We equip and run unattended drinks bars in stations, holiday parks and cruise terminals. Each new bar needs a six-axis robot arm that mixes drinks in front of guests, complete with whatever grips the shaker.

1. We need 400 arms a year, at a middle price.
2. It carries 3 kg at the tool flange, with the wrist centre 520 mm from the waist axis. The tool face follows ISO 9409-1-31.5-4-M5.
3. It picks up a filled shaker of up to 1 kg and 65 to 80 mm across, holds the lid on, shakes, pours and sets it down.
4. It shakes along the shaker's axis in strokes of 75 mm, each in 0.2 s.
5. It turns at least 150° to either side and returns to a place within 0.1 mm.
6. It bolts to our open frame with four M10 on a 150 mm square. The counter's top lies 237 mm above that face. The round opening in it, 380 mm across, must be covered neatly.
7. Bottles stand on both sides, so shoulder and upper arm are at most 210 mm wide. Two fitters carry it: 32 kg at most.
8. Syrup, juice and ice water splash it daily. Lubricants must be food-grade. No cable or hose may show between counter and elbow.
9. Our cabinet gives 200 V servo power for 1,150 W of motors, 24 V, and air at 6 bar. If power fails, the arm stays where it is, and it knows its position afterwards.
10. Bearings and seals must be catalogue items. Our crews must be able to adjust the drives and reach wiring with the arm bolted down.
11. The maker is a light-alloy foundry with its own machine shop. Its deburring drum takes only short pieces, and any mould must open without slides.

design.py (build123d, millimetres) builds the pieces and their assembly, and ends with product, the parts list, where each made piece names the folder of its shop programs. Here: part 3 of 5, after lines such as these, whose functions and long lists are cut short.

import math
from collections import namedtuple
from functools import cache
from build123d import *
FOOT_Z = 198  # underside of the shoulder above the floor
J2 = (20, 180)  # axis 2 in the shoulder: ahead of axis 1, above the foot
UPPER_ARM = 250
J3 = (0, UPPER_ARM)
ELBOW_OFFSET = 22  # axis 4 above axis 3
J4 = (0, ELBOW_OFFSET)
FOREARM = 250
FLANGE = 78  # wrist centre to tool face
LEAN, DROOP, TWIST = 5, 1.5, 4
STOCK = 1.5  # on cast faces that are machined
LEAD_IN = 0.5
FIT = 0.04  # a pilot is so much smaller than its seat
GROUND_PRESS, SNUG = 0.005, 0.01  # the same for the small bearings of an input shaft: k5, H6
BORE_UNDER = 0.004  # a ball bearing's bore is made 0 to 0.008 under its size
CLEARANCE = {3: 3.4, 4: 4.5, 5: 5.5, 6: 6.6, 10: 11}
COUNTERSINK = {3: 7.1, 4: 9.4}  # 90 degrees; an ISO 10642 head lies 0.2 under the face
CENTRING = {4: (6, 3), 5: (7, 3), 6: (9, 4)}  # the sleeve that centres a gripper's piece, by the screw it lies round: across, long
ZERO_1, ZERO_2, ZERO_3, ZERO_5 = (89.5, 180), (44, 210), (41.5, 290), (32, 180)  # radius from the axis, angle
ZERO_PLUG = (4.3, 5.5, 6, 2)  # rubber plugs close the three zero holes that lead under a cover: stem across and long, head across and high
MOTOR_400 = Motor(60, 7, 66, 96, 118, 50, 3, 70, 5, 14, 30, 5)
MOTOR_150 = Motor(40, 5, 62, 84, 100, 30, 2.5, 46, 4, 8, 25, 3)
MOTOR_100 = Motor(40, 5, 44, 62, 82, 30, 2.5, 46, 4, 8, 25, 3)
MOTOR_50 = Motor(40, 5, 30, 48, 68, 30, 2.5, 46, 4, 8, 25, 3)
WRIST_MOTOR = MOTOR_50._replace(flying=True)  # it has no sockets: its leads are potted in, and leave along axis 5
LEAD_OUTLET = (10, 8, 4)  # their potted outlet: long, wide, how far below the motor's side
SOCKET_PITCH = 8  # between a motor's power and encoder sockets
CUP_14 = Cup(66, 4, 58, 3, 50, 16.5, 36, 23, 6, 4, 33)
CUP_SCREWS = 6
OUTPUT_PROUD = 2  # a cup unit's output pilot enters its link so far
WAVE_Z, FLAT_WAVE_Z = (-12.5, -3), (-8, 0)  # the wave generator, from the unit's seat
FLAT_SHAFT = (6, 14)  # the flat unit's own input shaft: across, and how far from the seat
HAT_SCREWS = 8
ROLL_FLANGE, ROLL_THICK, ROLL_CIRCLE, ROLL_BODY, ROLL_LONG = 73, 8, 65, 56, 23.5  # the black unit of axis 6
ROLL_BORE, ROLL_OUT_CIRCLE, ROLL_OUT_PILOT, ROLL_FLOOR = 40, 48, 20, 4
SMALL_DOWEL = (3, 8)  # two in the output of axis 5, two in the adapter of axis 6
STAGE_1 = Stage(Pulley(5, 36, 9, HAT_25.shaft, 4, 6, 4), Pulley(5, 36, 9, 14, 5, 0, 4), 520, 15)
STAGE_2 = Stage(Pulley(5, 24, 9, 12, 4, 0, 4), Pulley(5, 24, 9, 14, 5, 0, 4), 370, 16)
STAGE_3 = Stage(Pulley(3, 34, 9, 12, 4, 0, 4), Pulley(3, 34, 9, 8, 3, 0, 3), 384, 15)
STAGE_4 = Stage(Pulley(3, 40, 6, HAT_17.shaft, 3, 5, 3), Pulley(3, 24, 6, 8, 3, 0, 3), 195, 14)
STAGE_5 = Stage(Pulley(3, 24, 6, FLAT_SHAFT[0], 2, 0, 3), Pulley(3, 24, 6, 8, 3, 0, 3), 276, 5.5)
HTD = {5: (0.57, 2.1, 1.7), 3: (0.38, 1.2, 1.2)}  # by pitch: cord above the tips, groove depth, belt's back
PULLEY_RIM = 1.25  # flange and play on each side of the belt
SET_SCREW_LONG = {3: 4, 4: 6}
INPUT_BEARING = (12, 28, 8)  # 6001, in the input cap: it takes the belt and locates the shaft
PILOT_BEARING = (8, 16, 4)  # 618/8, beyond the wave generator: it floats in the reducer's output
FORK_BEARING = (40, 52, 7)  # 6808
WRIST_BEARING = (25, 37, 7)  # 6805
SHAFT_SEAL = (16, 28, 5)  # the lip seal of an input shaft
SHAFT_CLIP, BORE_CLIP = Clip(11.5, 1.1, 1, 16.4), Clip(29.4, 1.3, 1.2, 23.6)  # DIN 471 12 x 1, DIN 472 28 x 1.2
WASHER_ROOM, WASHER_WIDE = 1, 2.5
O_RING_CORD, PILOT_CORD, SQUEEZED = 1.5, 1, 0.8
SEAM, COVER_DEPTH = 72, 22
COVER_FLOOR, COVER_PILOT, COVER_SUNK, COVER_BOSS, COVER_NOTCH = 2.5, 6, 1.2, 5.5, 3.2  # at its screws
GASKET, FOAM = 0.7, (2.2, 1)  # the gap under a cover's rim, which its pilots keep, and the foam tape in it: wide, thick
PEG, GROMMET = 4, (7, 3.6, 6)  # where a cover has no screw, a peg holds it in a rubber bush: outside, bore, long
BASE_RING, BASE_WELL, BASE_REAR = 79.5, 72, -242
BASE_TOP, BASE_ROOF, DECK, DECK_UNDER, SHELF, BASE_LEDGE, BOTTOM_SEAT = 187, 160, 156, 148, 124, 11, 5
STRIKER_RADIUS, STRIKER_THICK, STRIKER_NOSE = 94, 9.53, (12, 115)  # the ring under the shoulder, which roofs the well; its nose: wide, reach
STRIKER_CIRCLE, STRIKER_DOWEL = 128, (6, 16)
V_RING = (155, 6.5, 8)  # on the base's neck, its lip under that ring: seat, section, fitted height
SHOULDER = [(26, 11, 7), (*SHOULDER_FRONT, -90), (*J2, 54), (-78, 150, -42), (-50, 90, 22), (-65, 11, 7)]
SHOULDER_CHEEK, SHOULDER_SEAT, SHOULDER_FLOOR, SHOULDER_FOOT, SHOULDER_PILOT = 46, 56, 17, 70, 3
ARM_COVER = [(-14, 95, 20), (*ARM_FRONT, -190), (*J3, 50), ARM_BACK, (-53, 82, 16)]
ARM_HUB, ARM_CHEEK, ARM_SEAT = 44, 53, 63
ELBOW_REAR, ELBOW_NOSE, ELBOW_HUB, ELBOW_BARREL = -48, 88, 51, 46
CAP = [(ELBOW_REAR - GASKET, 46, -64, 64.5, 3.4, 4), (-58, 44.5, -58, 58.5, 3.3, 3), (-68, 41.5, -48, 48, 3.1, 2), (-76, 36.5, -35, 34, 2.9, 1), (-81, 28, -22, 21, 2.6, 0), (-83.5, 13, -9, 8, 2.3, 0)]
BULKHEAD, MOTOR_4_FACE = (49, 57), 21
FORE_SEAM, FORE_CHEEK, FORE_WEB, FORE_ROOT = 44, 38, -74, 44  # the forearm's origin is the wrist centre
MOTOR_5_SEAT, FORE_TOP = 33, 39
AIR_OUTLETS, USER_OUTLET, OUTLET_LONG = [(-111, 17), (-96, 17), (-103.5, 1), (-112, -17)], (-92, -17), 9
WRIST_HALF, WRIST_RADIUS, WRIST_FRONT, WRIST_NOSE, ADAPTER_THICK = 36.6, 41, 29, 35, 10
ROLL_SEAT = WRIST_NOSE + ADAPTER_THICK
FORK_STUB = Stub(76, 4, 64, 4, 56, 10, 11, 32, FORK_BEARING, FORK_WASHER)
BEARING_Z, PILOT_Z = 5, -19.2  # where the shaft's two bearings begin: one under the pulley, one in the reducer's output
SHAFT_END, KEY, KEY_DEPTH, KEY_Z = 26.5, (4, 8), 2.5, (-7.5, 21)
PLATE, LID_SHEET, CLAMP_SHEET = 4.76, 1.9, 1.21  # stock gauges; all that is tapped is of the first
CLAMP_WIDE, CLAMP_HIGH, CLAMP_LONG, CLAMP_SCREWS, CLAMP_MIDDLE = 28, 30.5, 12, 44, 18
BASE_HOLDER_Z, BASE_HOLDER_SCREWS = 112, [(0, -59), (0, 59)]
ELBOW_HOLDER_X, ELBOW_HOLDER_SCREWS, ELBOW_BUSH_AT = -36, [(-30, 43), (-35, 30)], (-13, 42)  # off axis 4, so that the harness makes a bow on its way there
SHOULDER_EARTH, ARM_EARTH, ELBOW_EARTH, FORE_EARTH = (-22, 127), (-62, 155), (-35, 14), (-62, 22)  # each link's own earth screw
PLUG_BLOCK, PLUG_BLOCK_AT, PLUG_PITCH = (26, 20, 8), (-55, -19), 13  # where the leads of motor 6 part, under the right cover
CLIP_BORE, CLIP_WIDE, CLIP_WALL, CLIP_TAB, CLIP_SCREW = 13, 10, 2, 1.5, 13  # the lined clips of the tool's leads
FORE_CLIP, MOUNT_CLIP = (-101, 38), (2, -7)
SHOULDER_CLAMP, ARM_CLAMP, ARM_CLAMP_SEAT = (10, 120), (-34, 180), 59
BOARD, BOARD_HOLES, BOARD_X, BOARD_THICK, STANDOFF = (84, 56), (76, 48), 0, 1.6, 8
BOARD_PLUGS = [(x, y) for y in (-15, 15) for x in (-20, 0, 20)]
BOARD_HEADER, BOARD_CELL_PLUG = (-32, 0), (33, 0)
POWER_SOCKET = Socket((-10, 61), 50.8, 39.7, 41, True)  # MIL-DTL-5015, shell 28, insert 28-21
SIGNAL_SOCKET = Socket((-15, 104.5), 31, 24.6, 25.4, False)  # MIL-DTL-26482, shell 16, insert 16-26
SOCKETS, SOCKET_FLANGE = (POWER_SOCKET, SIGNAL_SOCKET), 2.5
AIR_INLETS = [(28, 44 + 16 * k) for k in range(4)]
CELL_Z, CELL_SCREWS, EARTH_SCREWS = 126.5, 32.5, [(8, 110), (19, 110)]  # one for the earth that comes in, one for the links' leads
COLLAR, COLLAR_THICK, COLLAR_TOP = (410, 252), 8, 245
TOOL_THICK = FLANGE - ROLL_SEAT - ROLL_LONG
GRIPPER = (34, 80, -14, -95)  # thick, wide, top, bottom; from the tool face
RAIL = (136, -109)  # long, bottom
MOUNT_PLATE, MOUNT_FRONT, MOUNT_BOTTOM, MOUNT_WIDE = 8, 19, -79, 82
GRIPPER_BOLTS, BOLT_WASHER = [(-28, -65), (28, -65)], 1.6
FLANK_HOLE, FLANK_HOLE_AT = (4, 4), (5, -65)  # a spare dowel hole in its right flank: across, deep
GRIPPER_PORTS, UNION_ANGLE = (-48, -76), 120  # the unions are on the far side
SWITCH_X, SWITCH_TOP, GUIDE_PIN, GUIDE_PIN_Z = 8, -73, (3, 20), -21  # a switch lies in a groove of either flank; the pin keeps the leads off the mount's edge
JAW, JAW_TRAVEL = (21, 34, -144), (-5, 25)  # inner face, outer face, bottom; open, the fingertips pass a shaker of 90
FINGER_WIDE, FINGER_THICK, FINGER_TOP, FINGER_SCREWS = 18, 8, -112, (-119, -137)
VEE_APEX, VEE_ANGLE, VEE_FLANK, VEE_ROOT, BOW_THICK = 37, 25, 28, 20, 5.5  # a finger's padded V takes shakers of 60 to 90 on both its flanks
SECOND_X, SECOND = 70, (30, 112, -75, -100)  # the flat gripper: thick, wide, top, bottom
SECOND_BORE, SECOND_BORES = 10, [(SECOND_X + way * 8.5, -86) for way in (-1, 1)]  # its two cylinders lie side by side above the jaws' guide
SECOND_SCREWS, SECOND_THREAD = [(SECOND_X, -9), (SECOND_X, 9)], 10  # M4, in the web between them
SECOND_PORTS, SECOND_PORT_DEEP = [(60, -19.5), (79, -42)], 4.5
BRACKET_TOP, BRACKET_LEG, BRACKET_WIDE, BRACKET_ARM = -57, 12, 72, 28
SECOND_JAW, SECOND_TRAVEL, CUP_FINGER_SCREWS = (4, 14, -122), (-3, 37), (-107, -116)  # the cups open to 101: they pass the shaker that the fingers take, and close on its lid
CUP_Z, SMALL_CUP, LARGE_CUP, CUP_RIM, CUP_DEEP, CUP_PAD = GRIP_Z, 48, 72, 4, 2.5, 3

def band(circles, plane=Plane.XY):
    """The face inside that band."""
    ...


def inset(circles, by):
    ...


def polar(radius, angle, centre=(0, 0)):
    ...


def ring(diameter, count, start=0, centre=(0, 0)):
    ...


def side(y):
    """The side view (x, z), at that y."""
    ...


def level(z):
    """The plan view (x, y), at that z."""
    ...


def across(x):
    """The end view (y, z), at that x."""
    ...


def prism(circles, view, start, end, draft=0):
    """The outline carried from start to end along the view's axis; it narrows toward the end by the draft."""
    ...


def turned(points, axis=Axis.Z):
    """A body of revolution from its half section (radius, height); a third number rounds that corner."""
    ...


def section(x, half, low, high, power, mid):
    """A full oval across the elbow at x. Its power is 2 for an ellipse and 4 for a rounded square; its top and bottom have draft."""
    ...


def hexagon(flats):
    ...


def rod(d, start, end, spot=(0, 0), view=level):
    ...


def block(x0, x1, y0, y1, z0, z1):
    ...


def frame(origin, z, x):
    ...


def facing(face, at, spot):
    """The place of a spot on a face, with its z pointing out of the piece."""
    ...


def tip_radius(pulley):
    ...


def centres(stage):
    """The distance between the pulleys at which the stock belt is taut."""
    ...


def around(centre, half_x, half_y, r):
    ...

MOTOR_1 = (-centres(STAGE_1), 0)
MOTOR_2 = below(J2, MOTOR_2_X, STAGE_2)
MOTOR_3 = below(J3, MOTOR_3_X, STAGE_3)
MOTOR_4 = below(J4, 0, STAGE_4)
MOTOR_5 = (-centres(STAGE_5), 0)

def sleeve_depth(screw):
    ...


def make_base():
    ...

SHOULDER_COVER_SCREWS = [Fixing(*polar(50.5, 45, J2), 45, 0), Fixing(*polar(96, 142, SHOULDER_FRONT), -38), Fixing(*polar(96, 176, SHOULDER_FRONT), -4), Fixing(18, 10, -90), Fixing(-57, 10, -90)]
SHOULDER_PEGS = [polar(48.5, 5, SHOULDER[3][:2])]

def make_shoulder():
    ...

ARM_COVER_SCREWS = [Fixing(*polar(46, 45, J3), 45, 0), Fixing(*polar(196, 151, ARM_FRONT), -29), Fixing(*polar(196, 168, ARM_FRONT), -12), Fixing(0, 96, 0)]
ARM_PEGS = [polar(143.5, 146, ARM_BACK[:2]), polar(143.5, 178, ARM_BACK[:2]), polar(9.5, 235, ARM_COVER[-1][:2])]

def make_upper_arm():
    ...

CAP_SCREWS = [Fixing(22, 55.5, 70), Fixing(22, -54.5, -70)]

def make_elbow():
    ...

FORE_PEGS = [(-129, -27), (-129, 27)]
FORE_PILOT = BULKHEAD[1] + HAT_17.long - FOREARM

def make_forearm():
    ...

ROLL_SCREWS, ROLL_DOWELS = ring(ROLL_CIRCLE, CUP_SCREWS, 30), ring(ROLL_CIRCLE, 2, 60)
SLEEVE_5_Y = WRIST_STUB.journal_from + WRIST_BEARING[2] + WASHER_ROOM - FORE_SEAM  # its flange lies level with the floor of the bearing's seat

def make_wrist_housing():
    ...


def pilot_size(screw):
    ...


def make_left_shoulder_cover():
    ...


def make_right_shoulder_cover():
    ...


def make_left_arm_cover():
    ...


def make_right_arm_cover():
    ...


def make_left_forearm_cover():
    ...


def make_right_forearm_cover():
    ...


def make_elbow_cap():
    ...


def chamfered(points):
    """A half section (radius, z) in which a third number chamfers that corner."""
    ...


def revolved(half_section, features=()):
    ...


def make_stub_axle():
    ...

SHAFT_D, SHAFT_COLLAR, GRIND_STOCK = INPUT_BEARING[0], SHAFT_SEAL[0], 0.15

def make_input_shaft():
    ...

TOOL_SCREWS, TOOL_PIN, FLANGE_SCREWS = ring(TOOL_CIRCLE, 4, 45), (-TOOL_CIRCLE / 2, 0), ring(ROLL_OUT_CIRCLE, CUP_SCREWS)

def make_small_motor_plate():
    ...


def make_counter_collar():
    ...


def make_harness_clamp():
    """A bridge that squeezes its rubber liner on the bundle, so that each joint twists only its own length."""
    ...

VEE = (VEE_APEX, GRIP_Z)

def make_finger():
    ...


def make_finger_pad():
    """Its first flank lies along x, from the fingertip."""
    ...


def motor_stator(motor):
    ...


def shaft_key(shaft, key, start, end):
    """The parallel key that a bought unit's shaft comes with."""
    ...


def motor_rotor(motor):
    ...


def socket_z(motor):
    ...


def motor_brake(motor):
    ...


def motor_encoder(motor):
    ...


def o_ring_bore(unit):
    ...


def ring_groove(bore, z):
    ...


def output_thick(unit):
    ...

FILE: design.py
def cup_ring(unit, closed=False):
    """Circular spline and the crossed-roller bearing's outer ring; the flat unit also has its input cover."""
    spline, race, end, body = unit.wave / 2 + 1.5, unit.output / 2 + 0.1, OUTPUT_PROUD + 0.5 - unit.long, (unit.body - FIT) / 2
    step = output_thick(unit) + 0.2 - unit.long
    with BuildPart() as housing:
        add(revolved(chamfered([(race, end), (body, end, LEAD_IN), (body, 0), (unit.flange / 2, 0), (unit.flange / 2, unit.thick, 0.3), (spline, unit.thick), (spline, step), (race, step)])))
        add([rod(CLEARANCE[unit.screw], 0, unit.thick, spot) for spot in ring(unit.circle, CUP_SCREWS)], mode=Mode.SUBTRACT)
        if closed:
            add(turned([(FLAT_SHAFT[0] / 2 + 0.05, 1), (spline, 1), (spline, unit.thick), (FLAT_SHAFT[0] / 2 + 0.05, unit.thick)]))
        else:
            add(ring_groove(o_ring_bore(unit), unit.thick), mode=Mode.SUBTRACT)
    return housing.part


def cup_output(unit, mouth=WAVE_Z[1], dowels=(), piloted=True):
    """The flexspline on the output flange, which has a blind seat for the pilot bearing, and room for the circlip before it."""
    r, top, wall = (unit.output - FIT) / 2, output_thick(unit) - unit.long, unit.wave / 2 + 0.1
    teeth = unit.wave / 2 + 1.45
    seat, mouth_z, floor = (PILOT_BEARING[1] + SNUG) / 2, WAVE_Z[0] - SHAFT_CLIP.wide - 0.5, PILOT_Z - 0.4
    hub = [(seat + 2, top), (seat + 2, mouth_z), (seat, mouth_z, LEAD_IN), (seat, floor), (0, floor)] if piloted else [(0, top)]
    with BuildPart() as cup:
        add(revolved(chamfered([(0, -unit.long), (r, -unit.long, LEAD_IN), (r, top), (teeth, top), (teeth, mouth), (wall, mouth), (wall, top), *hub])))
        add([rod(unit.out_screw, -unit.long, top - 0.5, spot) for spot in ring(unit.out_circle, unit.out_count)], mode=Mode.SUBTRACT)
        for spot in dowels:
            add(rod(SMALL_DOWEL[0] + 0.01, -unit.long, 5 - unit.long, spot), mode=Mode.SUBTRACT)
    return cup.part


def keyway(bore, key, start, end):
    return block(0, bore / 2 + 0.4 * key + 0.15, -key / 2, key / 2, start, end)


def cup_wave(unit):
    with BuildPart() as wave:
        add(rod(unit.wave, *WAVE_Z))
        add([rod(SHAFT_D, *WAVE_Z), keyway(SHAFT_D, KEY[0], *WAVE_Z)], mode=Mode.SUBTRACT)
    return wave.part


def flat_wave():
    d, end = FLAT_SHAFT
    with BuildPart() as wave:
        add([rod(CUP_14.wave, *FLAT_WAVE_Z), rod(d, 0, end), shaft_key(d, STAGE_5.driven.key, STAGE_5.at, end - 0.5)])
    return wave.part


def hat_ring(unit):
    shaft, spline, pilot, end = unit.shaft / 2 + 0.05, unit.wave / 2 + 1.5, (unit.pilot - FIT) / 2, 7 - unit.long
    with BuildPart() as housing:
        add(revolved(chamfered([(shaft, 3), (pilot, 3, LEAD_IN), (pilot, 0), (unit.body / 2, 0, LEAD_IN), (unit.body / 2, end), (spline, end), (spline, -6), (shaft, -6)])))
        add([rod(unit.screw, 0, -2.4 * unit.screw, spot) for spot in ring(unit.in_circle, HAT_SCREWS, 22.5)], mode=Mode.SUBTRACT)
    return housing.part


def hat_output(unit):
    shaft, wall, rim, race, floor = unit.shaft / 2 + 0.05, unit.wave / 2 + 0.1, (unit.flange - FIT) / 2, unit.body / 2 + 0.1, 6.5 - unit.long
    with BuildPart() as hat:
        add(revolved(chamfered([(unit.bore / 2, -unit.long), (rim, -unit.long, LEAD_IN), (rim, unit.thick - unit.long), (race, unit.thick - unit.long), (race, floor), (wall + 0.8, floor),
                                (wall + 0.8, -7), (wall, -7), (wall, floor), (shaft, floor), (shaft, 1.5 - unit.long), (unit.bore / 2, 1.5 - unit.long)])))
        add([rod(CLEARANCE[unit.screw], -unit.long, unit.thick - unit.long, spot) for spot in ring(unit.circle, HAT_SCREWS, 22.5)], mode=Mode.SUBTRACT)
    return hat.part


def hat_wave(unit, stage):
    with BuildPart() as wave:
        add([rod(unit.shaft, 2 - unit.long, unit.reach), rod(unit.wave, -7, -7 - unit.wave / 6), shaft_key(unit.shaft, stage.driven.key, stage.at - stage.driven.hub, unit.reach - 1)])
        add(rod(unit.bore, -unit.long, unit.reach), mode=Mode.SUBTRACT)
    return wave.part


ROLL_O_RING, ROLL_SET_SCREW = 52, -13


def roll_ring():
    with BuildPart() as housing:
        add(revolved(chamfered([(ROLL_BORE / 2, 0), (ROLL_FLANGE / 2, 0, 0.3), (ROLL_FLANGE / 2, -ROLL_THICK, LEAD_IN), (ROLL_BODY / 2, -ROLL_THICK), (ROLL_BODY / 2, -12), (20, -12), (20, -19), (18, -19), (18, -3), (ROLL_BORE / 2, -3)])))
        add([ring_groove(ROLL_O_RING, 0), *[rod(CLEARANCE[4], 0, -ROLL_THICK, spot) for spot in ROLL_SCREWS]], mode=Mode.SUBTRACT)
    return housing.part


def roll_output():
    with BuildPart() as cup:
        floor = ROLL_FLOOR - ROLL_LONG
        add(revolved(chamfered([(ROLL_OUT_PILOT / 2, -ROLL_LONG, LEAD_IN), (ROLL_BODY / 2, -ROLL_LONG), (ROLL_BODY / 2, -12.2), (20.1, -12.2), (20.1, floor), (17.6, floor), (17.6, -4), (16.9, -4), (16.9, floor), (ROLL_OUT_PILOT / 2, floor)])))
        add([rod(3, -ROLL_LONG, 7 - ROLL_LONG, spot) for spot in FLANGE_SCREWS], mode=Mode.SUBTRACT)
    return cup.part

def roll_wave():
    with BuildPart() as wave:
        add([rod(33.6, -4, -11), rod(16, -11, -19)])
        add([rod(WRIST_MOTOR.shaft, -4, -19), keyway(WRIST_MOTOR.shaft, WRIST_MOTOR.key, -19, -4), rod(3, -8, 0, (0, ROLL_SET_SCREW), across)], mode=Mode.SUBTRACT)
    return wave.part


# ---------------------------------------------------------------- bought: HTD pulleys and belts, bearings, fasteners


def pulley_wide(pulley):
    return pulley.belt + 2 * PULLEY_RIM


def set_screw_at(pulley):
    """The key drives a pulley; the set screw opposite it only keeps the pulley from sliding."""
    z = -pulley.hub / 2 if pulley.hub else pulley_wide(pulley) / 2
    return frame((-pulley.bore / 2 - SET_SCREW_LONG[pulley.screw], 0, z), (-1, 0, 0), (0, 1, 0))


def timing_pulley(pulley, flanged=False):
    """Only the motors' pulleys have flanges: a belt is looped round one of them, and slides on to the driven pulley from its end."""
    r, wide, groove, deep = tip_radius(pulley), pulley_wide(pulley), 0.3 * pulley.pitch, HTD[pulley.pitch][1]
    with BuildPart() as wheel:
        with BuildSketch():
            Circle(r)
            with PolarLocations(r - deep + groove, pulley.teeth):
                Circle(groove, mode=Mode.SUBTRACT)
        extrude(amount=wide)
        if flanged:
            add([rod(2 * r + 4, 0, 0.75), rod(2 * r + 4, wide - 0.75, wide)])
        if pulley.hub:
            add(rod(2 * (r - deep) - 0.2, -pulley.hub, 0))
        add([rod(pulley.bore, -pulley.hub, wide), keyway(pulley.bore, pulley.key, -pulley.hub, wide), set_screw_at(pulley) * rod(pulley.screw, -SET_SCREW_LONG[pulley.screw] - 1, r)], mode=Mode.SUBTRACT)
    return wheel.part


def timing_belt(stage):
    inside = [(0, 0, tip_radius(stage.driven)), (centres(stage), 0, tip_radius(stage.driver))]
    with BuildPart() as belt:
        with BuildSketch(level(stage.at + PULLEY_RIM)):
            add(band(inset(inside, -HTD[stage.driven.pitch][2])))
            add(band(inside), mode=Mode.SUBTRACT)
        extrude(amount=stage.driven.belt)
    return belt.part


def tube(bore, outside, long):
    return turned([(bore / 2, 0), (outside / 2, 0), (outside / 2, long), (bore / 2, long)])


def bearing_rings(bore, outside, wide):
    race = bore + 0.32 * (outside - bore)
    balls, groove = (Solid.make_torus(race / 2, wide / 8 + play, level(wide / 2)) for play in (0, 0.05))
    return tube(bore - BORE_UNDER, race, wide) + balls, tube(race + 0.1, outside, wide) - groove


def o_ring(bore, cord=O_RING_CORD):
    return Solid.make_torus((bore + cord) / 2, cord / 2)


def wave_washer(stub):
    """Its waves hang from the bearing's outer ring and reach a little into the floor of its seat."""
    waves, thick = stub.washer[:2]
    rim, rise = stub.bearing[1] / 2 - 0.3, (WASHER_ROOM + 0.3 - thick) / 2
    edges = [Edge.make_spline([Vector(*polar(r, a), rise * (math.cos(math.radians(waves * a)) - 1)) for a in range(0, 360, 9)], periodic=True) for r in (rim, rim - WASHER_WIDE)]
    return Solid.extrude(Face.make_surface_from_curves(*edges), (0, 0, -thick))


def lip_seal():
    """Its lip points to the grease, at z = 0."""
    shaft, outside, wide = SHAFT_SEAL[0] / 2, SHAFT_SEAL[1] / 2 + 0.1, SHAFT_SEAL[2]
    return revolved([(outside, 0), (outside, wide), (shaft + 0.6, wide), (shaft - 0.15, 0.8), (shaft + 0.3, 0.2), (shaft + 1.1, 0.2), (shaft + 1.6, wide - 1), (outside - 1, wide - 1), (outside - 1, 0)])


def v_ring():
    """It is stretched on to its seat, and its lip is pressed under the striker ring."""
    seat, wide, high = V_RING[0] / 2, V_RING[1], V_RING[2] + 0.3
    return revolved([(seat - 1.6, 0), (seat + 5, 0), (seat + 5.5, 4.5), (seat + 2.3, 5), (seat + wide + 0.2, high - 0.7), (seat + wide - 0.3, high), (seat, 5.8), (seat - 1.6, 5.8)])


def foam_tape(outer, inner, view, screws):
    """Laid along a cover's rim, round the screws' pilots."""
    with BuildPart() as tape:
        extrude(Face(outer, [inner]), FOAM[1], dir=view(1).origin)
        add([rod(pilot_size(s) + 0.2, -1, 2, s[:2], view) for s in screws], mode=Mode.SUBTRACT)
    return tape.part


def side_gasket(outline, screws):
    return foam_tape(*(band(inset(outline, by), side(0)).outer_wire() for by in (0.3, 0.3 + FOAM[0])), side, screws)


def cap_gasket():
    _, half, low, high, power, mid = CAP[0]
    return foam_tape(*(section(0, half - by, low + by, high - by, power, mid) for by in (0.3, 0.3 + FOAM[0])), across, CAP_SCREWS)


def centring_sleeve(screw):
    d, long = CENTRING[screw]
    return Solid.make_cylinder(d / 2 - 0.005, long, level(-long / 2)) - rod(screw + 0.3, -long, long)


HEADS = {"ISO4762": {3: (5.5, 3, 2.5), 4: (7, 4, 3), 5: (8.5, 5, 4), 6: (10, 6, 5)}, "ISO7380": {3: (5.7, 1.65, 2), 4: (7.6, 2.2, 2.5), 6: (10.5, 3.3, 4)},
         "ISO10642": {3: (6.72, 0, 2), 4: (8.96, 0, 2.5)}, "ISO4026": {3: (0, 0, 1.5), 4: (0, 0, 2), 8: (0, 0, 4)}}  # across, high, key


def screw_size(name):
    norm, size = name.split()
    return norm, *(int(n) for n in size[1:].split("x"))


@cache
def screw(name):
    norm, d, long = screw_size(name)
    across_head, high, key = HEADS[norm][d]
    r, tip = across_head / 2, 0.12 * d
    head = {"ISO4762": [(d / 2, 0), (r, 0), (r, 0.9 * high), (0.9 * r, high)], "ISO7380": [(d / 2, 0), (r, 0), (r, 0.15 * high), (0.8 * r, 0.6 * high), (0.45 * r, high)],
            "ISO10642": [(d / 2, d / 2 - r), (r, 0)], "ISO4026": [(d / 2, 0)]}[norm]
    with BuildPart() as bolt:
        add(revolved([(0, -long), (d / 2 - tip, -long), (d / 2, tip - long), *head, (0, high)]))
        extrude(level(high) * hexagon(key), 0.55 * (high or d), dir=(0, 0, -1), mode=Mode.SUBTRACT)
    return bolt.part


def dowel(d, long):
    return revolved(chamfered([(0, 0), (d / 2, 0, d / 10), (d / 2, long, d / 10), (0, long)]))


def circlip(clip):
    return tube(*sorted((clip.groove, clip.rim)), clip.thick) - block(0, clip.rim, -1, 1, 0, clip.thick)


def zero_plug():
    stem, long, head, high = ZERO_PLUG
    return revolved(chamfered([(0, -long), (stem / 2, -long, LEAD_IN), (stem / 2, 0), (head / 2, 0), (head / 2, high, LEAD_IN), (0, high)]))


def parallel_key():
    return prism([(0, way * (KEY[1] - KEY[0]) / 2, KEY[0] / 2) for way in (-1, 1)], across, 0, KEY[0])


# ---------------------------------------------------------------- bought: sockets, fittings, grippers


def panel_socket(size):
    half, inside = size.flange / 2, size.body - 3
    with BuildPart() as socket:
        add([prism(around((0, 0), half, half, 3), level, 0, SOCKET_FLANGE), rod(size.body, -12, 17)])
        add([rod(inside, 7, 17), *[rod(CLEARANCE[3], 0, SOCKET_FLANGE, spot) for spot in ring(size.holes * math.sqrt(2), 4, 45)]], mode=Mode.SUBTRACT)
        add(block(-1, 1, inside / 2 - 1, inside / 2 + 0.5, 7, 16))  # its key
        if size.pins:
            add([rod(1.6, 7, 14, spot) for spot in [(0, 0), *(spot for k in (1, 2, 3) for spot in ring(10 * k, 6 * k))]])
        else:
            add(rod(inside - 3.5, 7, 15))
    return socket.part


def plug_block():
    """Two keyed plugs in line, side by side on one foot."""
    long, wide, high = PLUG_BLOCK
    with BuildPart() as plugs:
        add(block(-long / 2, long / 2, -wide / 2, wide / 2, 0, 2))
        add([block(-long / 2, long / 2, y - 3.5, y + 3.5, 0, high) for y in (-PLUG_PITCH / 2, PLUG_PITCH / 2)])
        add(rod(CLEARANCE[3], 0, 2), mode=Mode.SUBTRACT)
    return plugs.part


CLIP_MIDDLE = CLIP_BORE / 2 + CLIP_WALL


def lead_clip():
    """The leads pass along y; its foot points to -x."""
    half = CLIP_WIDE / 2
    with BuildPart() as clip:
        add([rod(2 * CLIP_MIDDLE, -half, half, (0, CLIP_MIDDLE), side), block(-CLIP_SCREW - half, 0, -half, half, 0, CLIP_TAB)])
        add([rod(CLIP_BORE, -half, half, (0, CLIP_MIDDLE), side), rod(CLEARANCE[4], 0, CLIP_TAB, (-CLIP_SCREW, 0))], mode=Mode.SUBTRACT)
    return clip.part


def bulkhead_union():
    with BuildPart() as union:
        extrude(hexagon(11), 4)
        add([rod(9, 4, 12), rod(8, 0, -12)])
        add(rod(4, -12, 12), mode=Mode.SUBTRACT)
    return union.part


def thin_nut():
    with BuildPart() as nut:
        extrude(hexagon(11), 3)
        add(rod(8, 0, 3), mode=Mode.SUBTRACT)
    return nut.part


FITTING_Z, FITTING_NOSE = 8, 11


def elbow_fitting(thread, long, knob):
    """A banjo for a 4 mm tube, which leaves toward +x; with a knob it is a speed controller."""
    with BuildPart() as fitting:
        extrude(hexagon(thread + 2), 3)
        add([rod(thread, 0, -long), rod(9, 3, 13), rod(8, 0, FITTING_NOSE, (0, FITTING_Z), across)])
        if knob:
            add([rod(3, 13, 19), rod(6, 13, 15), rod(5.5, 19, 22)])
        add([rod(thread / 2, -long, FITTING_Z + 1), rod(4, 0, FITTING_NOSE, (0, FITTING_Z), across)], mode=Mode.SUBTRACT)
    return fitting.part


def user_socket():
    with BuildPart() as socket:
        extrude(hexagon(10), 3)
        add([rod(8, -OUTLET_LONG, 0), rod(9, 3, 9)])
        add(rod(6, 5, 9), mode=Mode.SUBTRACT)
    return socket.part


CELL, HOLDER_FLOOR = (14.3, 50.3), 2


def cell():
    return turned([(0, 0), (CELL[0] / 2, 0), (CELL[0] / 2, CELL[1] - 1.2), (2.5, CELL[1] - 1.2), (2.5, CELL[1]), (0, CELL[1])])


def cell_holder():
    half = CELL[1] / 2
    with BuildPart() as holder:
        add([block(-half - 3, half + 3, -8.5, 8.5, 0, HOLDER_FLOOR + CELL[0] / 2 + 2.4), block(-CELL_SCREWS - 3.5, CELL_SCREWS + 3.5, -4, 4, 0, HOLDER_FLOOR)])
        add([rod(CELL[0], -half, half, (0, HOLDER_FLOOR + CELL[0] / 2), across), *[rod(CLEARANCE[3], 0, HOLDER_FLOOR, (way * CELL_SCREWS, 0)) for way in (-1, 1)]], mode=Mode.SUBTRACT)
    return holder.part


LUG_TAIL, LUG_BARREL = 11, 3.6


def earth_lug():
    return tube(4.3, 8, 1) + [block(3, 6, -2, 2, 0, 1), block(5, LUG_TAIL, -2, 2, 0, LUG_BARREL)]


CARRIAGE, SECOND_CARRIAGE, SWITCH = (14, 40), (4, 17), (4, 22)


def guide(carriage, travel, way, bottom, centre=0):
    ends = sorted(way * (a + b) for a, b in zip(carriage, travel))
    return block(centre - 6.05, centre + 6.05, *ends, bottom, bottom + 8.05)


def sleeve_seat(screw):
    return rod(CENTRING[screw][0], -sleeve_depth(screw), 0)


def gripper_body():
    thick, wide, top, bottom = GRIPPER
    x, y = thick / 2, wide / 2
    with BuildPart() as body:
        add([block(-x, x, -y, y, bottom, top), block(-x, x, -RAIL[0] / 2, RAIL[0] / 2, RAIL[1], bottom)])
        add([rod(6, -x, x, spot, across) for spot in GRIPPER_BOLTS], mode=Mode.SUBTRACT)
        add([rod(5, y - 6, y, (0, z), side) for z in GRIPPER_PORTS], mode=Mode.SUBTRACT)
        add(rod(FLANK_HOLE[0], -y, FLANK_HOLE[1] - y, FLANK_HOLE_AT, side), mode=Mode.SUBTRACT)
        for way in (-1, 1):
            add([guide(CARRIAGE, JAW_TRAVEL, way, RAIL[1]), rod(4, -x, 2 - x, (way * 24, bottom + 11), across), block(-x, 1.5 - x, way * 15 - 0.75, way * 15 + 0.75, bottom, bottom + 16)], mode=Mode.SUBTRACT)
            add([facing("+X" if way > 0 else "-X", way * x, spot) * sleeve_seat(6) for spot in GRIPPER_BOLTS], mode=Mode.SUBTRACT)
            add(block(way * SWITCH_X - SWITCH[0] / 2, way * SWITCH_X + SWITCH[0] / 2, *sorted((way * (y - SWITCH[0]), way * y)), bottom, SWITCH_TOP + 14), mode=Mode.SUBTRACT)
    return body.part


def gripper_jaw(jaw, carriage, top, screws, size):
    with BuildPart() as slide:
        add([block(-6, 6, *carriage, top, top + 8), block(-FINGER_WIDE / 2, FINGER_WIDE / 2, jaw[0], jaw[1], jaw[2], top - 0.5), block(-6, 6, jaw[0], jaw[1], top - 0.5, top)])
        add([rod(size, jaw[0], jaw[1], (0, z), side) for z in screws], mode=Mode.SUBTRACT)
        add([facing("+Y", jaw[1], (0, z)) * sleeve_seat(size) for z in screws], mode=Mode.SUBTRACT)
    return slide.part


def flat_gripper_body():
    thick, wide, top, bottom = SECOND
    with BuildPart() as body:
        add(block(SECOND_X - thick / 2, SECOND_X + thick / 2, -wide / 2, wide / 2, bottom, top))
        add([rod(4, top, top - SECOND_THREAD, spot) for spot in SECOND_SCREWS] + [rod(5, top, top - SECOND_PORT_DEEP, spot) for spot in SECOND_PORTS], mode=Mode.SUBTRACT)
        add([facing("+Z", top, spot) * sleeve_seat(4) for spot in SECOND_SCREWS], mode=Mode.SUBTRACT)
        add([rod(SECOND_BORE, way * wide / 2, way * (wide / 2 - 1), spot, side) for way in (-1, 1) for spot in SECOND_BORES], mode=Mode.SUBTRACT)  # the cylinders' end plugs lie a little sunk
        add([guide(SECOND_CARRIAGE, SECOND_TRAVEL, way, bottom, SECOND_X) for way in (-1, 1)], mode=Mode.SUBTRACT)
    return body.part


def jaw_switch():
    return block(-SWITCH[0] / 2, SWITCH[0] / 2, -SWITCH[0], 0, -SWITCH[1], 0)


# ---------------------------------------------------------------- places, as posed

X, Y, Z = Vector(1, 0, 0), Vector(0, 1, 0), Vector(0, 0, 1)
BASE_AT = Pos()
SHOULDER_AT = Pos(0, 0, FOOT_Z)
ARM_AT = SHOULDER_AT * Pos(J2[0], 0, J2[1]) * Rot(0, -LEAN, 0)
ELBOW_AT = ARM_AT * Pos(0, 0, UPPER_ARM) * Rot(0, LEAN + DROOP, 0)
FORE_AT = ELBOW_AT * Pos(FOREARM, 0, ELBOW_OFFSET)
WRIST_AT = FORE_AT * Rot(0, 90 - DROOP, 0)
TOOL_AT = WRIST_AT * Pos(FLANGE, 0, 0) * Rot(0, -90, 0) * Rot(0, 0, TWIST)


def on_side(link, centre, y, toward=(1, 0)):
    """A place on a link's side, its z pointing outward and its x the given way."""
    return link * frame((centre[0], y, centre[1]), Y * math.copysign(1, y), (toward[0], 0, toward[1]))


def way_to(start, end):
    return end[0] - start[0], end[1] - start[1]


DRIVE_1, MOTOR_1_AT = frame((0, 0, DECK), -Z, -X), frame((*MOTOR_1, SHELF), Z, X)
DRIVE_2, MOTOR_2_AT = on_side(SHOULDER_AT, J2, SHOULDER_SEAT, way_to(J2, MOTOR_2)), on_side(SHOULDER_AT, MOTOR_2, SHOULDER_SEAT)
DRIVE_3, MOTOR_3_AT = on_side(ARM_AT, J3, ARM_SEAT, way_to(J3, MOTOR_3)), on_side(ARM_AT, MOTOR_3, ARM_SEAT, (0, -1))
DRIVE_4, MOTOR_4_AT = ELBOW_AT * frame((BULKHEAD[1], *J4), -X, -Z), ELBOW_AT * frame((MOTOR_4_FACE, *MOTOR_4), X, Z)
DRIVE_5, MOTOR_5_AT = on_side(FORE_AT, (0, 0), FORE_SEAM, (-1, 0)), on_side(FORE_AT, MOTOR_5, MOTOR_5_SEAT, (-1, 0))
DRIVE_6, MOTOR_6_AT = WRIST_AT * frame((ROLL_SEAT, 0, 0), -X, -Y), WRIST_AT * frame((WRIST_NOSE, 0, 0), X, -Y)
OUTPUT_2, OUTPUT_3, OUTPUT_5 = on_side(ARM_AT, (0, 0), SHOULDER_SEAT), on_side(ELBOW_AT, (0, 0), ARM_SEAT), on_side(WRIST_AT, (0, 0), FORE_SEAM)
CASE_4_AT, CASE_5_AT = MOTOR_4_AT * Rot(0, 0, 90), MOTOR_5_AT * Rot(0, 0, 90)  # the sockets of motor 4 face right, clear of the harness; those of motor 5 face the outlets' window
OUTPUT_6 = TOOL_AT * Pos(0, 0, FLANGE - ROLL_SEAT)
STUB_2, STUB_3, STUB_5 = on_side(SHOULDER_AT, J2, -SHOULDER_SEAT), on_side(ARM_AT, J3, -ARM_SEAT), on_side(FORE_AT, (0, 0), -FORE_SEAM)
CLAMP_2, CLAMP_3 = on_side(SHOULDER_AT, SHOULDER_CLAMP, -SHOULDER_SEAT), on_side(ARM_AT, ARM_CLAMP, -ARM_CLAMP_SEAT)
ZERO_PLUGS_AT = [on_side(SHOULDER_AT, polar(*ZERO_2, J2), -SHOULDER_SEAT - STOCK), on_side(ARM_AT, polar(*ZERO_3, J3), -ARM_SEAT - STOCK), on_side(FORE_AT, polar(*ZERO_5), -FORE_SEAM)]
TOOL_FLANGE_AT = TOOL_AT * frame((0, 0, TOOL_THICK), -Z, X)
PANEL_AT = frame((BASE_REAR - PLATE, 0, 0), X, Y)
BOTTOM_AT = Pos(0, 0, BOTTOM_SEAT - LID_SHEET)
BOARD_AT = BOTTOM_AT * Pos(BOARD_X, 0, STANDOFF)
HALF_TURN, OVER = Rot(0, 0, 180), Rot(180, 0, 0)
CUP_FINGER_AT = [TOOL_AT * frame((SECOND_X, way * SECOND_JAW[1], CUP_Z), Y * way, X * -way) for way in (-1, 1)]
PAD_AT = frame((0, *polar(VEE_FLANK - 1.5, -90 - VEE_ANGLE, VEE)), (0, *polar(1, 180 - VEE_ANGLE)), (0, *polar(1, 90 - VEE_ANGLE)))
STRIKER_AT, OUTLETS_AT = SHOULDER_AT * Pos(0, 0, -STRIKER_THICK), FORE_AT * Pos(0, 0, FORE_TOP + PLATE)
SLEEVE_5_AT, PLUG_BLOCK_PLACE = on_side(WRIST_AT, (0, 0), SLEEVE_5_Y, (0, 1)), on_side(FORE_AT, PLUG_BLOCK_AT, -FORE_SEAM)
BASE_HOLDER_AT, ELBOW_HOLDER_AT = Pos(0, 0, BASE_HOLDER_Z - PLATE), ELBOW_AT * frame((ELBOW_HOLDER_X - PLATE, 0, 0), X, Y)
CLIPS_AT = [OUTLETS_AT * Pos(*FORE_CLIP), on_side(TOOL_AT, MOUNT_CLIP, MOUNT_WIDE / 2)]
AIR_OUTLETS_AT = [OUTLETS_AT * Pos(*outlet) * Rot(0, 0, toward) for outlet, toward in zip(AIR_OUTLETS, (72, 90, 90, 90))]  # turned to the clip
EARTH_AT = {  # each lug's tail lies along its x
    "base": PANEL_AT * Pos(*EARTH_SCREWS[0], PLATE) * Rot(0, 0, -90), "links": PANEL_AT * Pos(*EARTH_SCREWS[1], PLATE) * Rot(0, 0, -90),
    "shoulder": on_side(SHOULDER_AT, SHOULDER_EARTH, -SHOULDER_SEAT, (0, 1)), "upper arm": on_side(ARM_AT, ARM_EARTH, -ARM_SEAT, (0, 1)),
    "elbow": ELBOW_AT * frame((ELBOW_HOLDER_X, *ELBOW_EARTH), -X, Y), "forearm": on_side(FORE_AT, FORE_EARTH, -FORE_SEAM, (-1, 0))}


def motor_pulley_at(drive, motor, stage):
    """On the motor's shaft, in line with the driven pulley."""
    ends = [(motor.inverse() * drive * Pos(0, 0, stage.at + z)).position.Z for z in (0, pulley_wide(stage.driven))]
    return motor * Pos(0, 0, min(ends))


STAGES = {"Waist": (STAGE_1, DRIVE_1, MOTOR_1_AT), "Shoulder": (STAGE_2, DRIVE_2, MOTOR_2_AT), "Elbow": (STAGE_3, DRIVE_3, MOTOR_3_AT), "Roll": (STAGE_4, DRIVE_4, MOTOR_4_AT), "Bend": (STAGE_5, DRIVE_5, MOTOR_5_AT)}
PULLEY_AT = {name: drive * Pos(0, 0, stage.at) for name, (stage, drive, _) in STAGES.items()}
MOTOR_PULLEY_AT = {name: motor_pulley_at(drive, motor, stage) for name, (stage, drive, motor) in STAGES.items()}

# ---------------------------------------------------------------- harness

# Inside the arm the leads are loose ETFE cores in braid with food-grade grease (NSF H1), as arms have them, so that they bear twisting; each is drawn as one round lead
AIR_TUBE, HEAVY_LEAD, POWER_LEAD, ENCODER_LEAD, USER_LEAD, THIN_LEAD = 4, 5, 4, 3, 4, 2.5
PAIR_PITCH = (POWER_LEAD + ENCODER_LEAD) / 2  # of the two leads of motor 6, side by side
COIL_X, COIL_Y, COIL_RADIUS, COIL_PITCH, COIL_TURNS = -52, 69, 31, 9.5, 3  # the slack of the tool's leads, on the far side of the forearm
WRIST_LOOP, WRIST_LOOP_Y = (20, 24, 26, 24.5, 29), -50.75  # the clock spring of motor 6's leads round the wrist sleeve: its radius at each quarter turn, and its plane
CLAMP_2_Y, CLAMP_3_Y = -SHOULDER_SEAT - CLAMP_MIDDLE, -ARM_CLAMP_SEAT - CLAMP_MIDDLE
LINKS = {"base": BASE_AT, "shoulder": SHOULDER_AT, "upper arm": ARM_AT, "elbow": ELBOW_AT, "forearm": FORE_AT, "wrist": WRIST_AT, "flange": TOOL_AT}
Corner = namedtuple("Corner", "link at reach gripped", defaults=[False])  # reach: of its bend, along either leg; gripped: a bush or clamp lies just before it
TRUNK = [
    Corner("base", (0, 0, BASE_HOLDER_Z - 7), 0), Corner("shoulder", (0, 0, 10), 5), Corner("shoulder", (13, 0, 42), 20), Corner("shoulder", (SHOULDER_CLAMP[0], CLAMP_2_Y, 54), 19),
    Corner("shoulder", (SHOULDER_CLAMP[0], CLAMP_2_Y, 141), 15, True), Corner("shoulder", (J2[0], CLAMP_2_Y, J2[1]), 22),
    Corner("upper arm", (0, -10, 0), 22), Corner("upper arm", (-25, -12, 68), 17), Corner("upper arm", (ARM_CLAMP[0], CLAMP_3_Y, 110), 14),
    Corner("upper arm", (ARM_CLAMP[0], CLAMP_3_Y, 203), 17, True), Corner("upper arm", (0, CLAMP_3_Y, UPPER_ARM), 22),
    Corner("elbow", (0, -30, 0), 19), Corner("elbow", (-62, -30, -3), 20), Corner("elbow", (-62, *ELBOW_BUSH_AT), 18), Corner("elbow", (-20, *ELBOW_BUSH_AT), 15, True),
    # The slack of axis 4: between the bushes of elbow and forearm, a free bow above the motor spreads the twist over 330 mm, and gives length to the outer leads
    Corner("elbow", (14, -14, 41), 18), Corner("elbow", (14, 23, 38), 18), Corner("elbow", (-64, 23, 38), 17), Corner("elbow", (-64, 8, 7), 17), Corner("elbow", (-20, 8, 7), 9), Corner("elbow", (18, *J4), 9),
    Corner("forearm", (FORE_PILOT + 9, 0, 0), 0)]


def spot(link, point):
    return (LINKS[link] * Pos(point)).position


def heading(link, way):
    return (spot(link, way) - spot(link, (0, 0, 0))).normalized()


def via(link, point, way):
    return link, spot(link, point), heading(link, way)


def in_trunk(lead):
    """One lead's way in the harness, as far as the last bush or clamp that holds it. Behind each of these some leads turn off, and the bundle closes up."""
    corners, places = [spot(corner.link, corner.at) for corner in TRUNK], list(PLACES[lead])
    way, u, v = Z, X, Y

    def in_bundle(link, middle):
        return link, middle + u * places[0][0] + v * places[0][1], way

    points = [in_bundle("base", corners[0])]
    for (link, _, reach, gripped), corner, following in zip(TRUNK[1:], corners[1:], corners[2:]):
        points.append(in_bundle(link, corner - way * reach))
        places = places[gripped:]
        if not places:
            return points
        onward = (following - corner).normalized()
        u, v, way = (each.rotate(Axis((0, 0, 0), way.cross(onward)), way.get_angle(onward)) for each in (u, v, way))
        points.append(in_bundle(link, corner + way * reach))
    return [*points, in_bundle("forearm", corners[-1])]


def into_motor(link, place, motor, lead):
    """The end of a lead in its socket or potted outlet; lead is -1 for power and brake, 1 for the encoder."""
    mouth = (-LEAD_OUTLET[2], 0, lead * PAIR_PITCH / 2) if motor.flying else (-0.5, lead * SOCKET_PITCH / 2, 0)
    at = place * Pos(motor.square / 2, 0, socket_z(motor)) * Pos(mouth)
    return link, at.position, (at * Pos(-1, 0, 0)).position - at.position


def past_motor_1(y, z, end_x=-45):
    return [via("base", (MOTOR_1[0] - 32, y, z), X), via("base", (end_x, y, z), X)]


def from_panel(start, *past):
    return [via("base", start, X), *past_motor_1(*past)]


def from_board(plug):
    return via("base", (BOARD_X + plug[0], plug[1], BOARD_AT.position.Z + BOARD_THICK), Z)


PLACES = {  # of each lead in the bundle: from the base to the shoulder's clamp, on to the upper arm's, on to the elbow's bush, and on to the forearm's
    "power 2": [(-6.3, -1.7)], "encoder 2": [(-4.7, -5.6)], "earth shoulder": [(-7.5, 1.9)],
    "power 3": [(-1.7, 3.7), (-5.7, 2.2)], "encoder 3": [(-4.8, 2), (-6.5, -1.2)], "earth upper arm": [(-5.4, 5.3), (-4.4, 5.2)],
    "power 4": [(-1.4, -6.8), (-4.5, -4.1), (-4.9, -2.5)], "encoder 4": [(-0.5, 0.4), (-2.4, 3.4), (-5.8, 1.6)], "earth elbow": [(1.8, -7.2), (-1.7, -6.6), (-2.2, -5.9)],
    "power 5": [(1.3, 6.9), (1.6, 5.9), (-3.2, 4.5), (-3.5, 3.3)], "encoder 5": [(-2.1, 7.2), (-1.8, 6.3), (0, 6), (-0.7, 5.3)],
    "power 6": [(6.7, 2.2), (5.8, 1.9), (5, 2.4), (2.6, 4.1)], "encoder 6": [(1.3, -4.1), (2.3, -1.4), (1.9, -0.7), (2.5, 0.6)],
    "earth forearm": [(5.7, 5.3), (4.7, 4.9), (3.2, 5.3), (5.2, 1.3)], "user": [(2.8, 3.1), (1.1, 1.9), (1, 2.7), (-0.9, 0.3)],
    "air 1": [(-1.9, -2.8), (-2.4, -0.1), (-2.4, 0.6), (-4.8, -0.5)], "air 2": [(2.8, -0.9), (-0.5, -3.6), (-0.7, -3), (-2.9, -3.9)],
    "air 3": [(4.7, -5.2), (3.2, -5.2), (2.9, -4.7), (1, -4.8)], "air 4": [(6.8, -1.8), (5.7, -2.1), (5.3, -1.5), (4.2, -2.4)],
}
BRANCHES = {  # the way of each lead that turns off, in its link: place, heading
    "power 2": [((-11, -74, 142), (-1, 0, 0.1)), ((-31, -73, 125), (-0.1, 0.1, -1)), ((3, -57, 89), (0.7, 0.6, -0.4)), ((13, -38, 78), (-0.1, 0.9, -0.4))],
    "encoder 2": [((-10, -79, 138), (-1, 0, -0.1)), ((-23, -79, 123), (-0.1, 0.1, -1)), ((-3, -59, 82), (0.5, 0.6, -0.6)), ((8, -39, 69), (0.1, 0.9, -0.4))],
    "earth shoulder": [((-10, -67, 148), (-1, 0.2, 0.1))],
    "power 3": [((-53, -78, 199), (-1, 0, 0)), ((-68, -76, 183), (-0.1, 0.1, -1)), ((-51, -56, 107), (0.2, 0.7, -0.7)), ((-41, -26, 81), (0.2, 1, 0))],
    "encoder 3": [((-51, -83, 197), (-1, 0, -0.1)), ((-64, -81, 181), (-0.1, 0.1, -1)), ((-56, -60, 108), (0.1, 0.7, -0.7)), ((-48, -24, 84), (0.2, 1, 0))],
    "earth upper arm": [((-53, -74, 199), (-1, 0, 0)), ((-64, -73, 186), (0, 0.1, -1))],
    "power 4": [((-14, -20, 32), (0.9, -0.2, -0.4)), ((2, -26, 10), (0.1, -0.1, -1)), ((-14, -35, -18), (-1, 0, -0.2))],
    "encoder 4": [((-12, -24, 33), (0.8, -0.3, -0.5)), ((5, -30, 8), (0.2, -0.1, -1)), ((-16, -33, -26), (-0.9, 0.1, -0.3))],
    "earth elbow": [((-21, -6, 28), (0.2, 0.6, -0.8)), ((-38, -14, 13), (-0.1, -1, 0.2))],
    "earth forearm": [((-131, -19, 9), (0.5, -1, 0.3)), ((-100, -45, 21), (1, -0.2, 0))],
}
SOCKET_X = BASE_REAR - PLATE + 12


def turned_off(lead, link):
    """A lead passes its own link's clamp or bush before it turns off, so that no twist reaches its plug or lug."""
    return [*in_trunk(lead), *[via(link, *point) for point in BRANCHES[lead]]]


def motor_way(axis, lead):
    """From the foot of the harness to the motor of that axis."""
    name, s = f"{'power' if lead < 0 else 'encoder'} {axis}", lead * SOCKET_PITCH / 2
    if axis < 5:
        link, place, motor = {2: ("shoulder", MOTOR_2_AT, MOTOR_400), 3: ("upper arm", MOTOR_3_AT, MOTOR_150), 4: ("elbow", CASE_4_AT, MOTOR_100)}[axis]
        return [*turned_off(name, link), into_motor(link, place, motor, lead)]
    if axis == 5:
        return [*in_trunk(name), via("forearm", (MOTOR_5[0] - 12 + s, -8 - 2 * lead, 31), X), into_motor("forearm", CASE_5_AT, MOTOR_50, lead)]
    return [*in_trunk(name), via("forearm", (-131, -19, s - 6), (0.5, -1, -0.2)), via("forearm", (-102, -45, s - 15), (1, -0.3, -0.1)), at_plug_block(lead, -1)]


def at_plug_block(lead, end):
    return via("forearm", (PLUG_BLOCK_AT[0] + end * PLUG_BLOCK[0] / 2, -FORE_SEAM - PLUG_BLOCK[2] / 2 - 1, PLUG_BLOCK_AT[1] + lead * PLUG_PITCH / 2), X)


def wrist_lead(lead):
    """From the plug block round the wrist sleeve, on which it winds as the tool lifts, and through that to motor 6."""
    aside = -lead * PAIR_PITCH / 2
    loop = [via("forearm", (x, WRIST_LOOP_Y, z), (u, 0, w)) for q, r in enumerate(WRIST_LOOP, 1) for (x, z), (u, w) in [(polar(r + aside, -90 * q), polar(1, 90 - 90 * q))]]
    sleeve = [via("wrist", (10, WRIST_LOOP_Y, 17 + aside), -X), via("wrist", (-aside, WRIST_LOOP_Y, 7), -Z), via("wrist", (-aside, -39, -4), Y)]
    return [at_plug_block(lead, 1), *loop[::-1], *sleeve, into_motor("wrist", MOTOR_6_AT, WRIST_MOTOR, lead)]


def at_lug(name, link=None, sense=-1):
    """The tail of an earth lug, on the way in or (sense 1) out."""
    tail = EARTH_AT[name] * Pos(LUG_TAIL, 0, LUG_BARREL / 2)
    return link or name, tail.position, (tail * Pos(sense, 0, 0.2 * sense)).position - tail.position

def harness():
    leads, front = [], MOTOR_1[0] + 40
    y, z = POWER_SOCKET.at
    for k in range(6):
        dy, dz = HEAVY_LEAD * (k % 2 - 0.5), HEAVY_LEAD * (k // 2 - 1)
        start = (SOCKET_X, y + dy, z + dz)
        if k:
            leads.append((HEAVY_LEAD if k == 1 else POWER_LEAD, "orange rubber", from_panel(start, -40 + dy, z + dz) + motor_way(k + 1, -1)))
            leads.append((ENCODER_LEAD, "green rubber", [from_board(BOARD_PLUGS[k]), *motor_way(k + 1, 1)]))
        else:
            high = SHELF + socket_z(MOTOR_400)
            leads.append((HEAVY_LEAD, "orange rubber", [*from_panel(start, -40 + dy, z + dz, front), via("base", (front + 19, -23, high + 2), Y), via("base", (front, -SOCKET_PITCH / 2, high), -X), into_motor("base", MOTOR_1_AT, MOTOR_400, -1)]))
            leads.append((ENCODER_LEAD, "green rubber", [from_board(BOARD_PLUGS[0]), via("base", (-48, -8, high), (-1, 0.3, 0)), into_motor("base", MOTOR_1_AT, MOTOR_400, 1)]))
    leads += [(POWER_LEAD, "orange rubber", wrist_lead(-1)), (ENCODER_LEAD, "green rubber", wrist_lead(1))]
    leads.append((THIN_LEAD, "yellow rubber", [via("base", (SOCKET_X, y + 10, z + 8), X), via("base", (BASE_REAR + 18, 4, z + 22), (-0.3, 0.3, 1)), at_lug("base")]))
    for k, link in enumerate(("shoulder", "upper arm", "elbow", "forearm")):
        leads.append((THIN_LEAD, "yellow rubber", [at_lug("links", "base", 1), *past_motor_1(46, 88 - k * THIN_LEAD), *turned_off(f"earth {link}", link), at_lug(link)]))
    inner_end = FORE_TOP + PLATE - OUTLET_LONG

    def up_to(outlet, run):
        """Over motor 5, at y = run, and up into the outlet."""
        starts = sorted({MOTOR_5[0] - MOTOR_50.square / 2 - 4, outlet[0] - 12})
        return [*[via("forearm", (x, run, inner_end - 12), X) for x in starts], via("forearm", (*outlet, inner_end), Z)]

    for k, ((y, z), outlet, run) in enumerate(zip(AIR_INLETS, AIR_OUTLETS, (15, 11, 1, -13)), 1):
        leads.append((AIR_TUBE, "clear plastic", [*from_panel((SOCKET_X, y, z), 40, z - 8), *in_trunk(f"air {k}"), *up_to(outlet, run)]))
    y, z = SIGNAL_SOCKET.at
    leads.append((USER_LEAD, "black rubber", [*from_panel((SOCKET_X, y, z + 4), -40, z - 16), *in_trunk("user"), *up_to(USER_OUTLET, -18)]))
    leads.append((5, "green rubber", [*from_panel((SOCKET_X, y, z - 4), -40, z - 24, -95), from_board(BOARD_HEADER)[:2] + (-Z,)]))
    leads.append((2, "red rubber", [via("base", (BASE_REAR + 7, CELL[1] / 2 + 3, CELL_Z), Y), via("base", (BASE_REAR + 27, 47, 108), (1, 0, -0.4)), via("base", (-90, 47, 66), (1, 0, -0.4)),
                                    via("base", (5, 30, 42), (1, -0.4, -0.3)), from_board(BOARD_CELL_PLUG)[:2] + (-Z,)]))
    return leads


def tool_leads():
    """Outside: from the forearm's top through a clip, a coil on its left side that pays out as bend and flange turn, and a clip on the mount to the grippers."""
    side_y, (ux, uz), top = GRIPPER[1] / 2, polar(1, UNION_ANGLE), FORE_TOP + PLATE
    ends = [[via("flange", (FITTING_NOSE * ux, side_y + FITTING_Z, z + FITTING_NOSE * uz), (-ux, 0, -uz))] for z in GRIPPER_PORTS]
    ends[1].insert(0, via("flange", (-13, side_y + 13, GRIPPER_PORTS[0]), -Z))
    for k, (x, y) in enumerate(SECOND_PORTS):
        nose = (x - FITTING_NOSE, y, SECOND[2] + FITTING_Z)
        ends.append([via("flange", (20 + 2 * k, side_y + 6, -34 + 4 * k), (1, -0.4, -0.3)), via("flange", (35 + 5 * k, 14, -38), -Y), via("flange", (nose[0] - 13, y, nose[2] + 14), (0, -0.2, -1)), via("flange", nose, X)])
    ends.append([via("flange", (22, side_y + 2, -44), (0.6, -1, -0.5)), via("flange", (21, 5 - side_y, BRACKET_TOP + 2), -Y), via("flange", (13, -side_y - 3, BRACKET_TOP + 3), -X),
                 via("flange", (-SWITCH_X, -side_y - 1, SWITCH_TOP + 10), (-0.2, 0.3, -1)), via("flange", (-SWITCH_X, 2 - side_y, SWITCH_TOP), -Z)])
    ends.append([via("flange", (SWITCH_X + 2, side_y + 3, -48), -Z), via("flange", (SWITCH_X, side_y - 2, SWITCH_TOP), -Z)])
    starts = [[("forearm", (at * Pos(FITTING_NOSE, 0, FITTING_Z)).position, (at * Pos(X)).position - at.position)] for at in AIR_OUTLETS_AT]
    starts[3] += [via("forearm", (AIR_OUTLETS[3][0] + 1.5, 4, top + 13), (0.4, 1, 0.6)), via("forearm", (AIR_OUTLETS[2][0] - 0.5, 17, top + 15.5), (0.2, 1, -0.1))]
    starts += [[via("forearm", (USER_OUTLET[0] + way * 1.3, USER_OUTLET[1], top + 5), Z), via("forearm", (AIR_OUTLETS[2][0] + way * 1.3, 14, top + 19.5), Y)] for way in (-1, 1)]
    bundle = [(-4.2, 0), (4.2, 0), (0, -2.2), (0, 2.2), (-3.4, 3.7), (3.4, 3.7)]  # each lead's place in the clips
    leads, quarters = [], 4 * COIL_TURNS
    for k, (start, end, (a, b)) in enumerate(zip(starts, ends, bundle)):
        coil = [via("forearm", (x, COIL_Y + b + COIL_PITCH * (quarters - q) / 4, z), (u, 0, w))
                for q in range(quarters + 1) for (x, z), (u, w) in [(polar(COIL_RADIUS - a, 180 + 90 * q, (COIL_X, 0)), polar(1, 270 + 90 * q))]]
        first = [via("forearm", (FORE_CLIP[0] + a, FORE_CLIP[1] + way * CLIP_WIDE / 2, top + CLIP_MIDDLE + b), Y) for way in (-1, 1)]
        second = [via("flange", (MOUNT_CLIP[0] + a, MOUNT_WIDE / 2 + CLIP_MIDDLE + b, MOUNT_CLIP[1] + way * CLIP_WIDE / 2), -Z) for way in (1, -1)]
        leads.append((AIR_TUBE if k < 4 else THIN_LEAD, "clear plastic" if k < 4 else "grey rubber", [*start, *(first[1:] if k < 2 else first), *coil, via("forearm", (-72 + a, COIL_Y - 2 + b, -40), (0.7, -0.1, -1)), *second, *end]))
    return leads


if __name__ == "__main__":
    def fasteners(name, place, spots, z=0):
        return [place * Pos(x, y, z) * screw(name) for x, y in spots]

    def on_face(name, link, face, at, spots):
        return [link * facing(face, at, s[:2]) * screw(name) for s in spots]

    def motor_screws(name, place, motor):
        return fasteners(name, place * OVER, ring(motor.circle, 4, 45), motor.flange)

    def fork_bearing_at(place, stub):
        return place * Pos(0, 0, -stub.journal_from - stub.bearing[2])

    def stub_screws(name, place, stub):
        return fasteners(name, place, ring(stub.circle, 4, 45), stub.thick - (COUNTERSINK[stub.screw] - HEADS["ISO10642"][stub.screw][0]) / 2)

    M400, INPUTS = (MOTOR_1_AT, MOTOR_2_AT), (DRIVE_2, DRIVE_3)
    parts = {motor: [part(motor) for part in (motor_stator, motor_rotor, motor_brake, motor_encoder)] for motor in (MOTOR_400, MOTOR_150, MOTOR_100, MOTOR_50, WRIST_MOTOR)}
    input_rings, pilot_rings, fork_rings, wrist_rings = (bearing_rings(*b) for b in (INPUT_BEARING, PILOT_BEARING, FORK_BEARING, WRIST_BEARING))
    set_screws = [(at[name] * set_screw_at(pulley), pulley.screw) for name, (stage, _, _) in STAGES.items() for at, pulley in ((PULLEY_AT, stage.driven), (MOTOR_PULLEY_AT, stage.driver))]
    small_plate, input_shaft, stub_axle, clamp, finger, finger_pad = make_small_motor_plate(), make_input_shaft(), make_stub_axle(), make_harness_clamp(), make_finger(), make_finger_pad()
    key, clip, bore_clip, standoff, union, nut, switch, lug = parallel_key(), circlip(SHAFT_CLIP), circlip(BORE_CLIP), tube(3, 4.2, STANDOFF), bulkhead_union(), thin_nut(), jaw_switch(), earth_lug()
    outlet, plain_outlet, elbow_union, controller = (elbow_fitting(*size) for size in ((8, OUTLET_LONG, True), (8, OUTLET_LONG, False), (5, 4, False), (5, 4, True)))
    small_dowel, striker_dowel, fork_washer, seal, bolt_washer, leads_clip = dowel(*SMALL_DOWEL), dowel(*STRIKER_DOWEL), wave_washer(FORK_STUB), lip_seal(), tube(6.4, 12, BOLT_WASHER), lead_clip()
    plug, grommet, sleeves = zero_plug(), tube(GROMMET[1], GROMMET[0] + 0.2, GROMMET[2]), {size: centring_sleeve(size) for size in CENTRING}
    shoulder_gasket, arm_gasket = side_gasket(SHOULDER, SHOULDER_COVER_SCREWS), side_gasket(ARM_COVER, ARM_COVER_SCREWS)
    SIDES, HEAD_SEAT = (("+Y", 1), ("-Y", -1)), GASKET + COVER_FLOOR
    pegs = [*[on_side(link, s, way * SEAM) for link, spots in ((SHOULDER_AT, SHOULDER_PEGS), (ARM_AT, ARM_PEGS)) for way in (1, -1) for s in spots], *[on_side(FORE_AT, s, -FORE_SEAM) for s in FORE_PEGS]]
    jaw, second_jaw = gripper_jaw(JAW, CARRIAGE, RAIL[1], FINGER_SCREWS, 5), gripper_jaw(SECOND_JAW, SECOND_CARRIAGE, SECOND[3], CUP_FINGER_SCREWS, 4)
    hands, holder_at, in_clamp = (TOOL_AT * HALF_TURN, TOOL_AT), PANEL_AT * Pos(0, CELL_Z, PLATE), Pos(0, CLAMP_LONG / 2, 0) * Rot(90, 0, 0)

    assembly = Compound(children=[
        BASE_AT * make_base(),  # Base-1
        SHOULDER_AT * make_shoulder(),  # Shoulder-1
        ARM_AT * make_upper_arm(),  # Upper arm-1
        ELBOW_AT * make_elbow(),  # Elbow-1
        FORE_AT * make_forearm(),  # Forearm-1
        WRIST_AT * make_wrist_housing(),  # Wrist housing-1
        Pos(0, 0, COLLAR_TOP - COLLAR_THICK) * make_counter_collar(),  # Counter collar-1
        SHOULDER_AT * make_left_shoulder_cover(),  # Left shoulder cover-1
        SHOULDER_AT * make_right_shoulder_cover(),  # Right shoulder cover-1
        ARM_AT * make_left_arm_cover(),  # Left arm cover-1
        ARM_AT * make_right_arm_cover(),  # Right arm cover-1
        ELBOW_AT * make_elbow_cap(),  # Elbow cap-1
        FORE_AT * make_left_forearm_cover(),  # Left forearm cover-1
        FORE_AT * make_right_forearm_cover(),  # Right forearm cover-1
        *[s for face, way in SIDES for s in on_face("ISO4762 M3x10", SHOULDER_AT, face, way * (SEAM + HEAD_SEAT), SHOULDER_COVER_SCREWS)],  # Shoulder cover screw
        *[s for face, way in SIDES for s in on_face("ISO4762 M3x10", ARM_AT, face, way * (SEAM + HEAD_SEAT), ARM_COVER_SCREWS)],  # Arm cover screw
        *on_face("ISO4762 M3x10", ELBOW_AT, "-X", ELBOW_REAR - HEAD_SEAT, CAP_SCREWS),  # Elbow cap screw
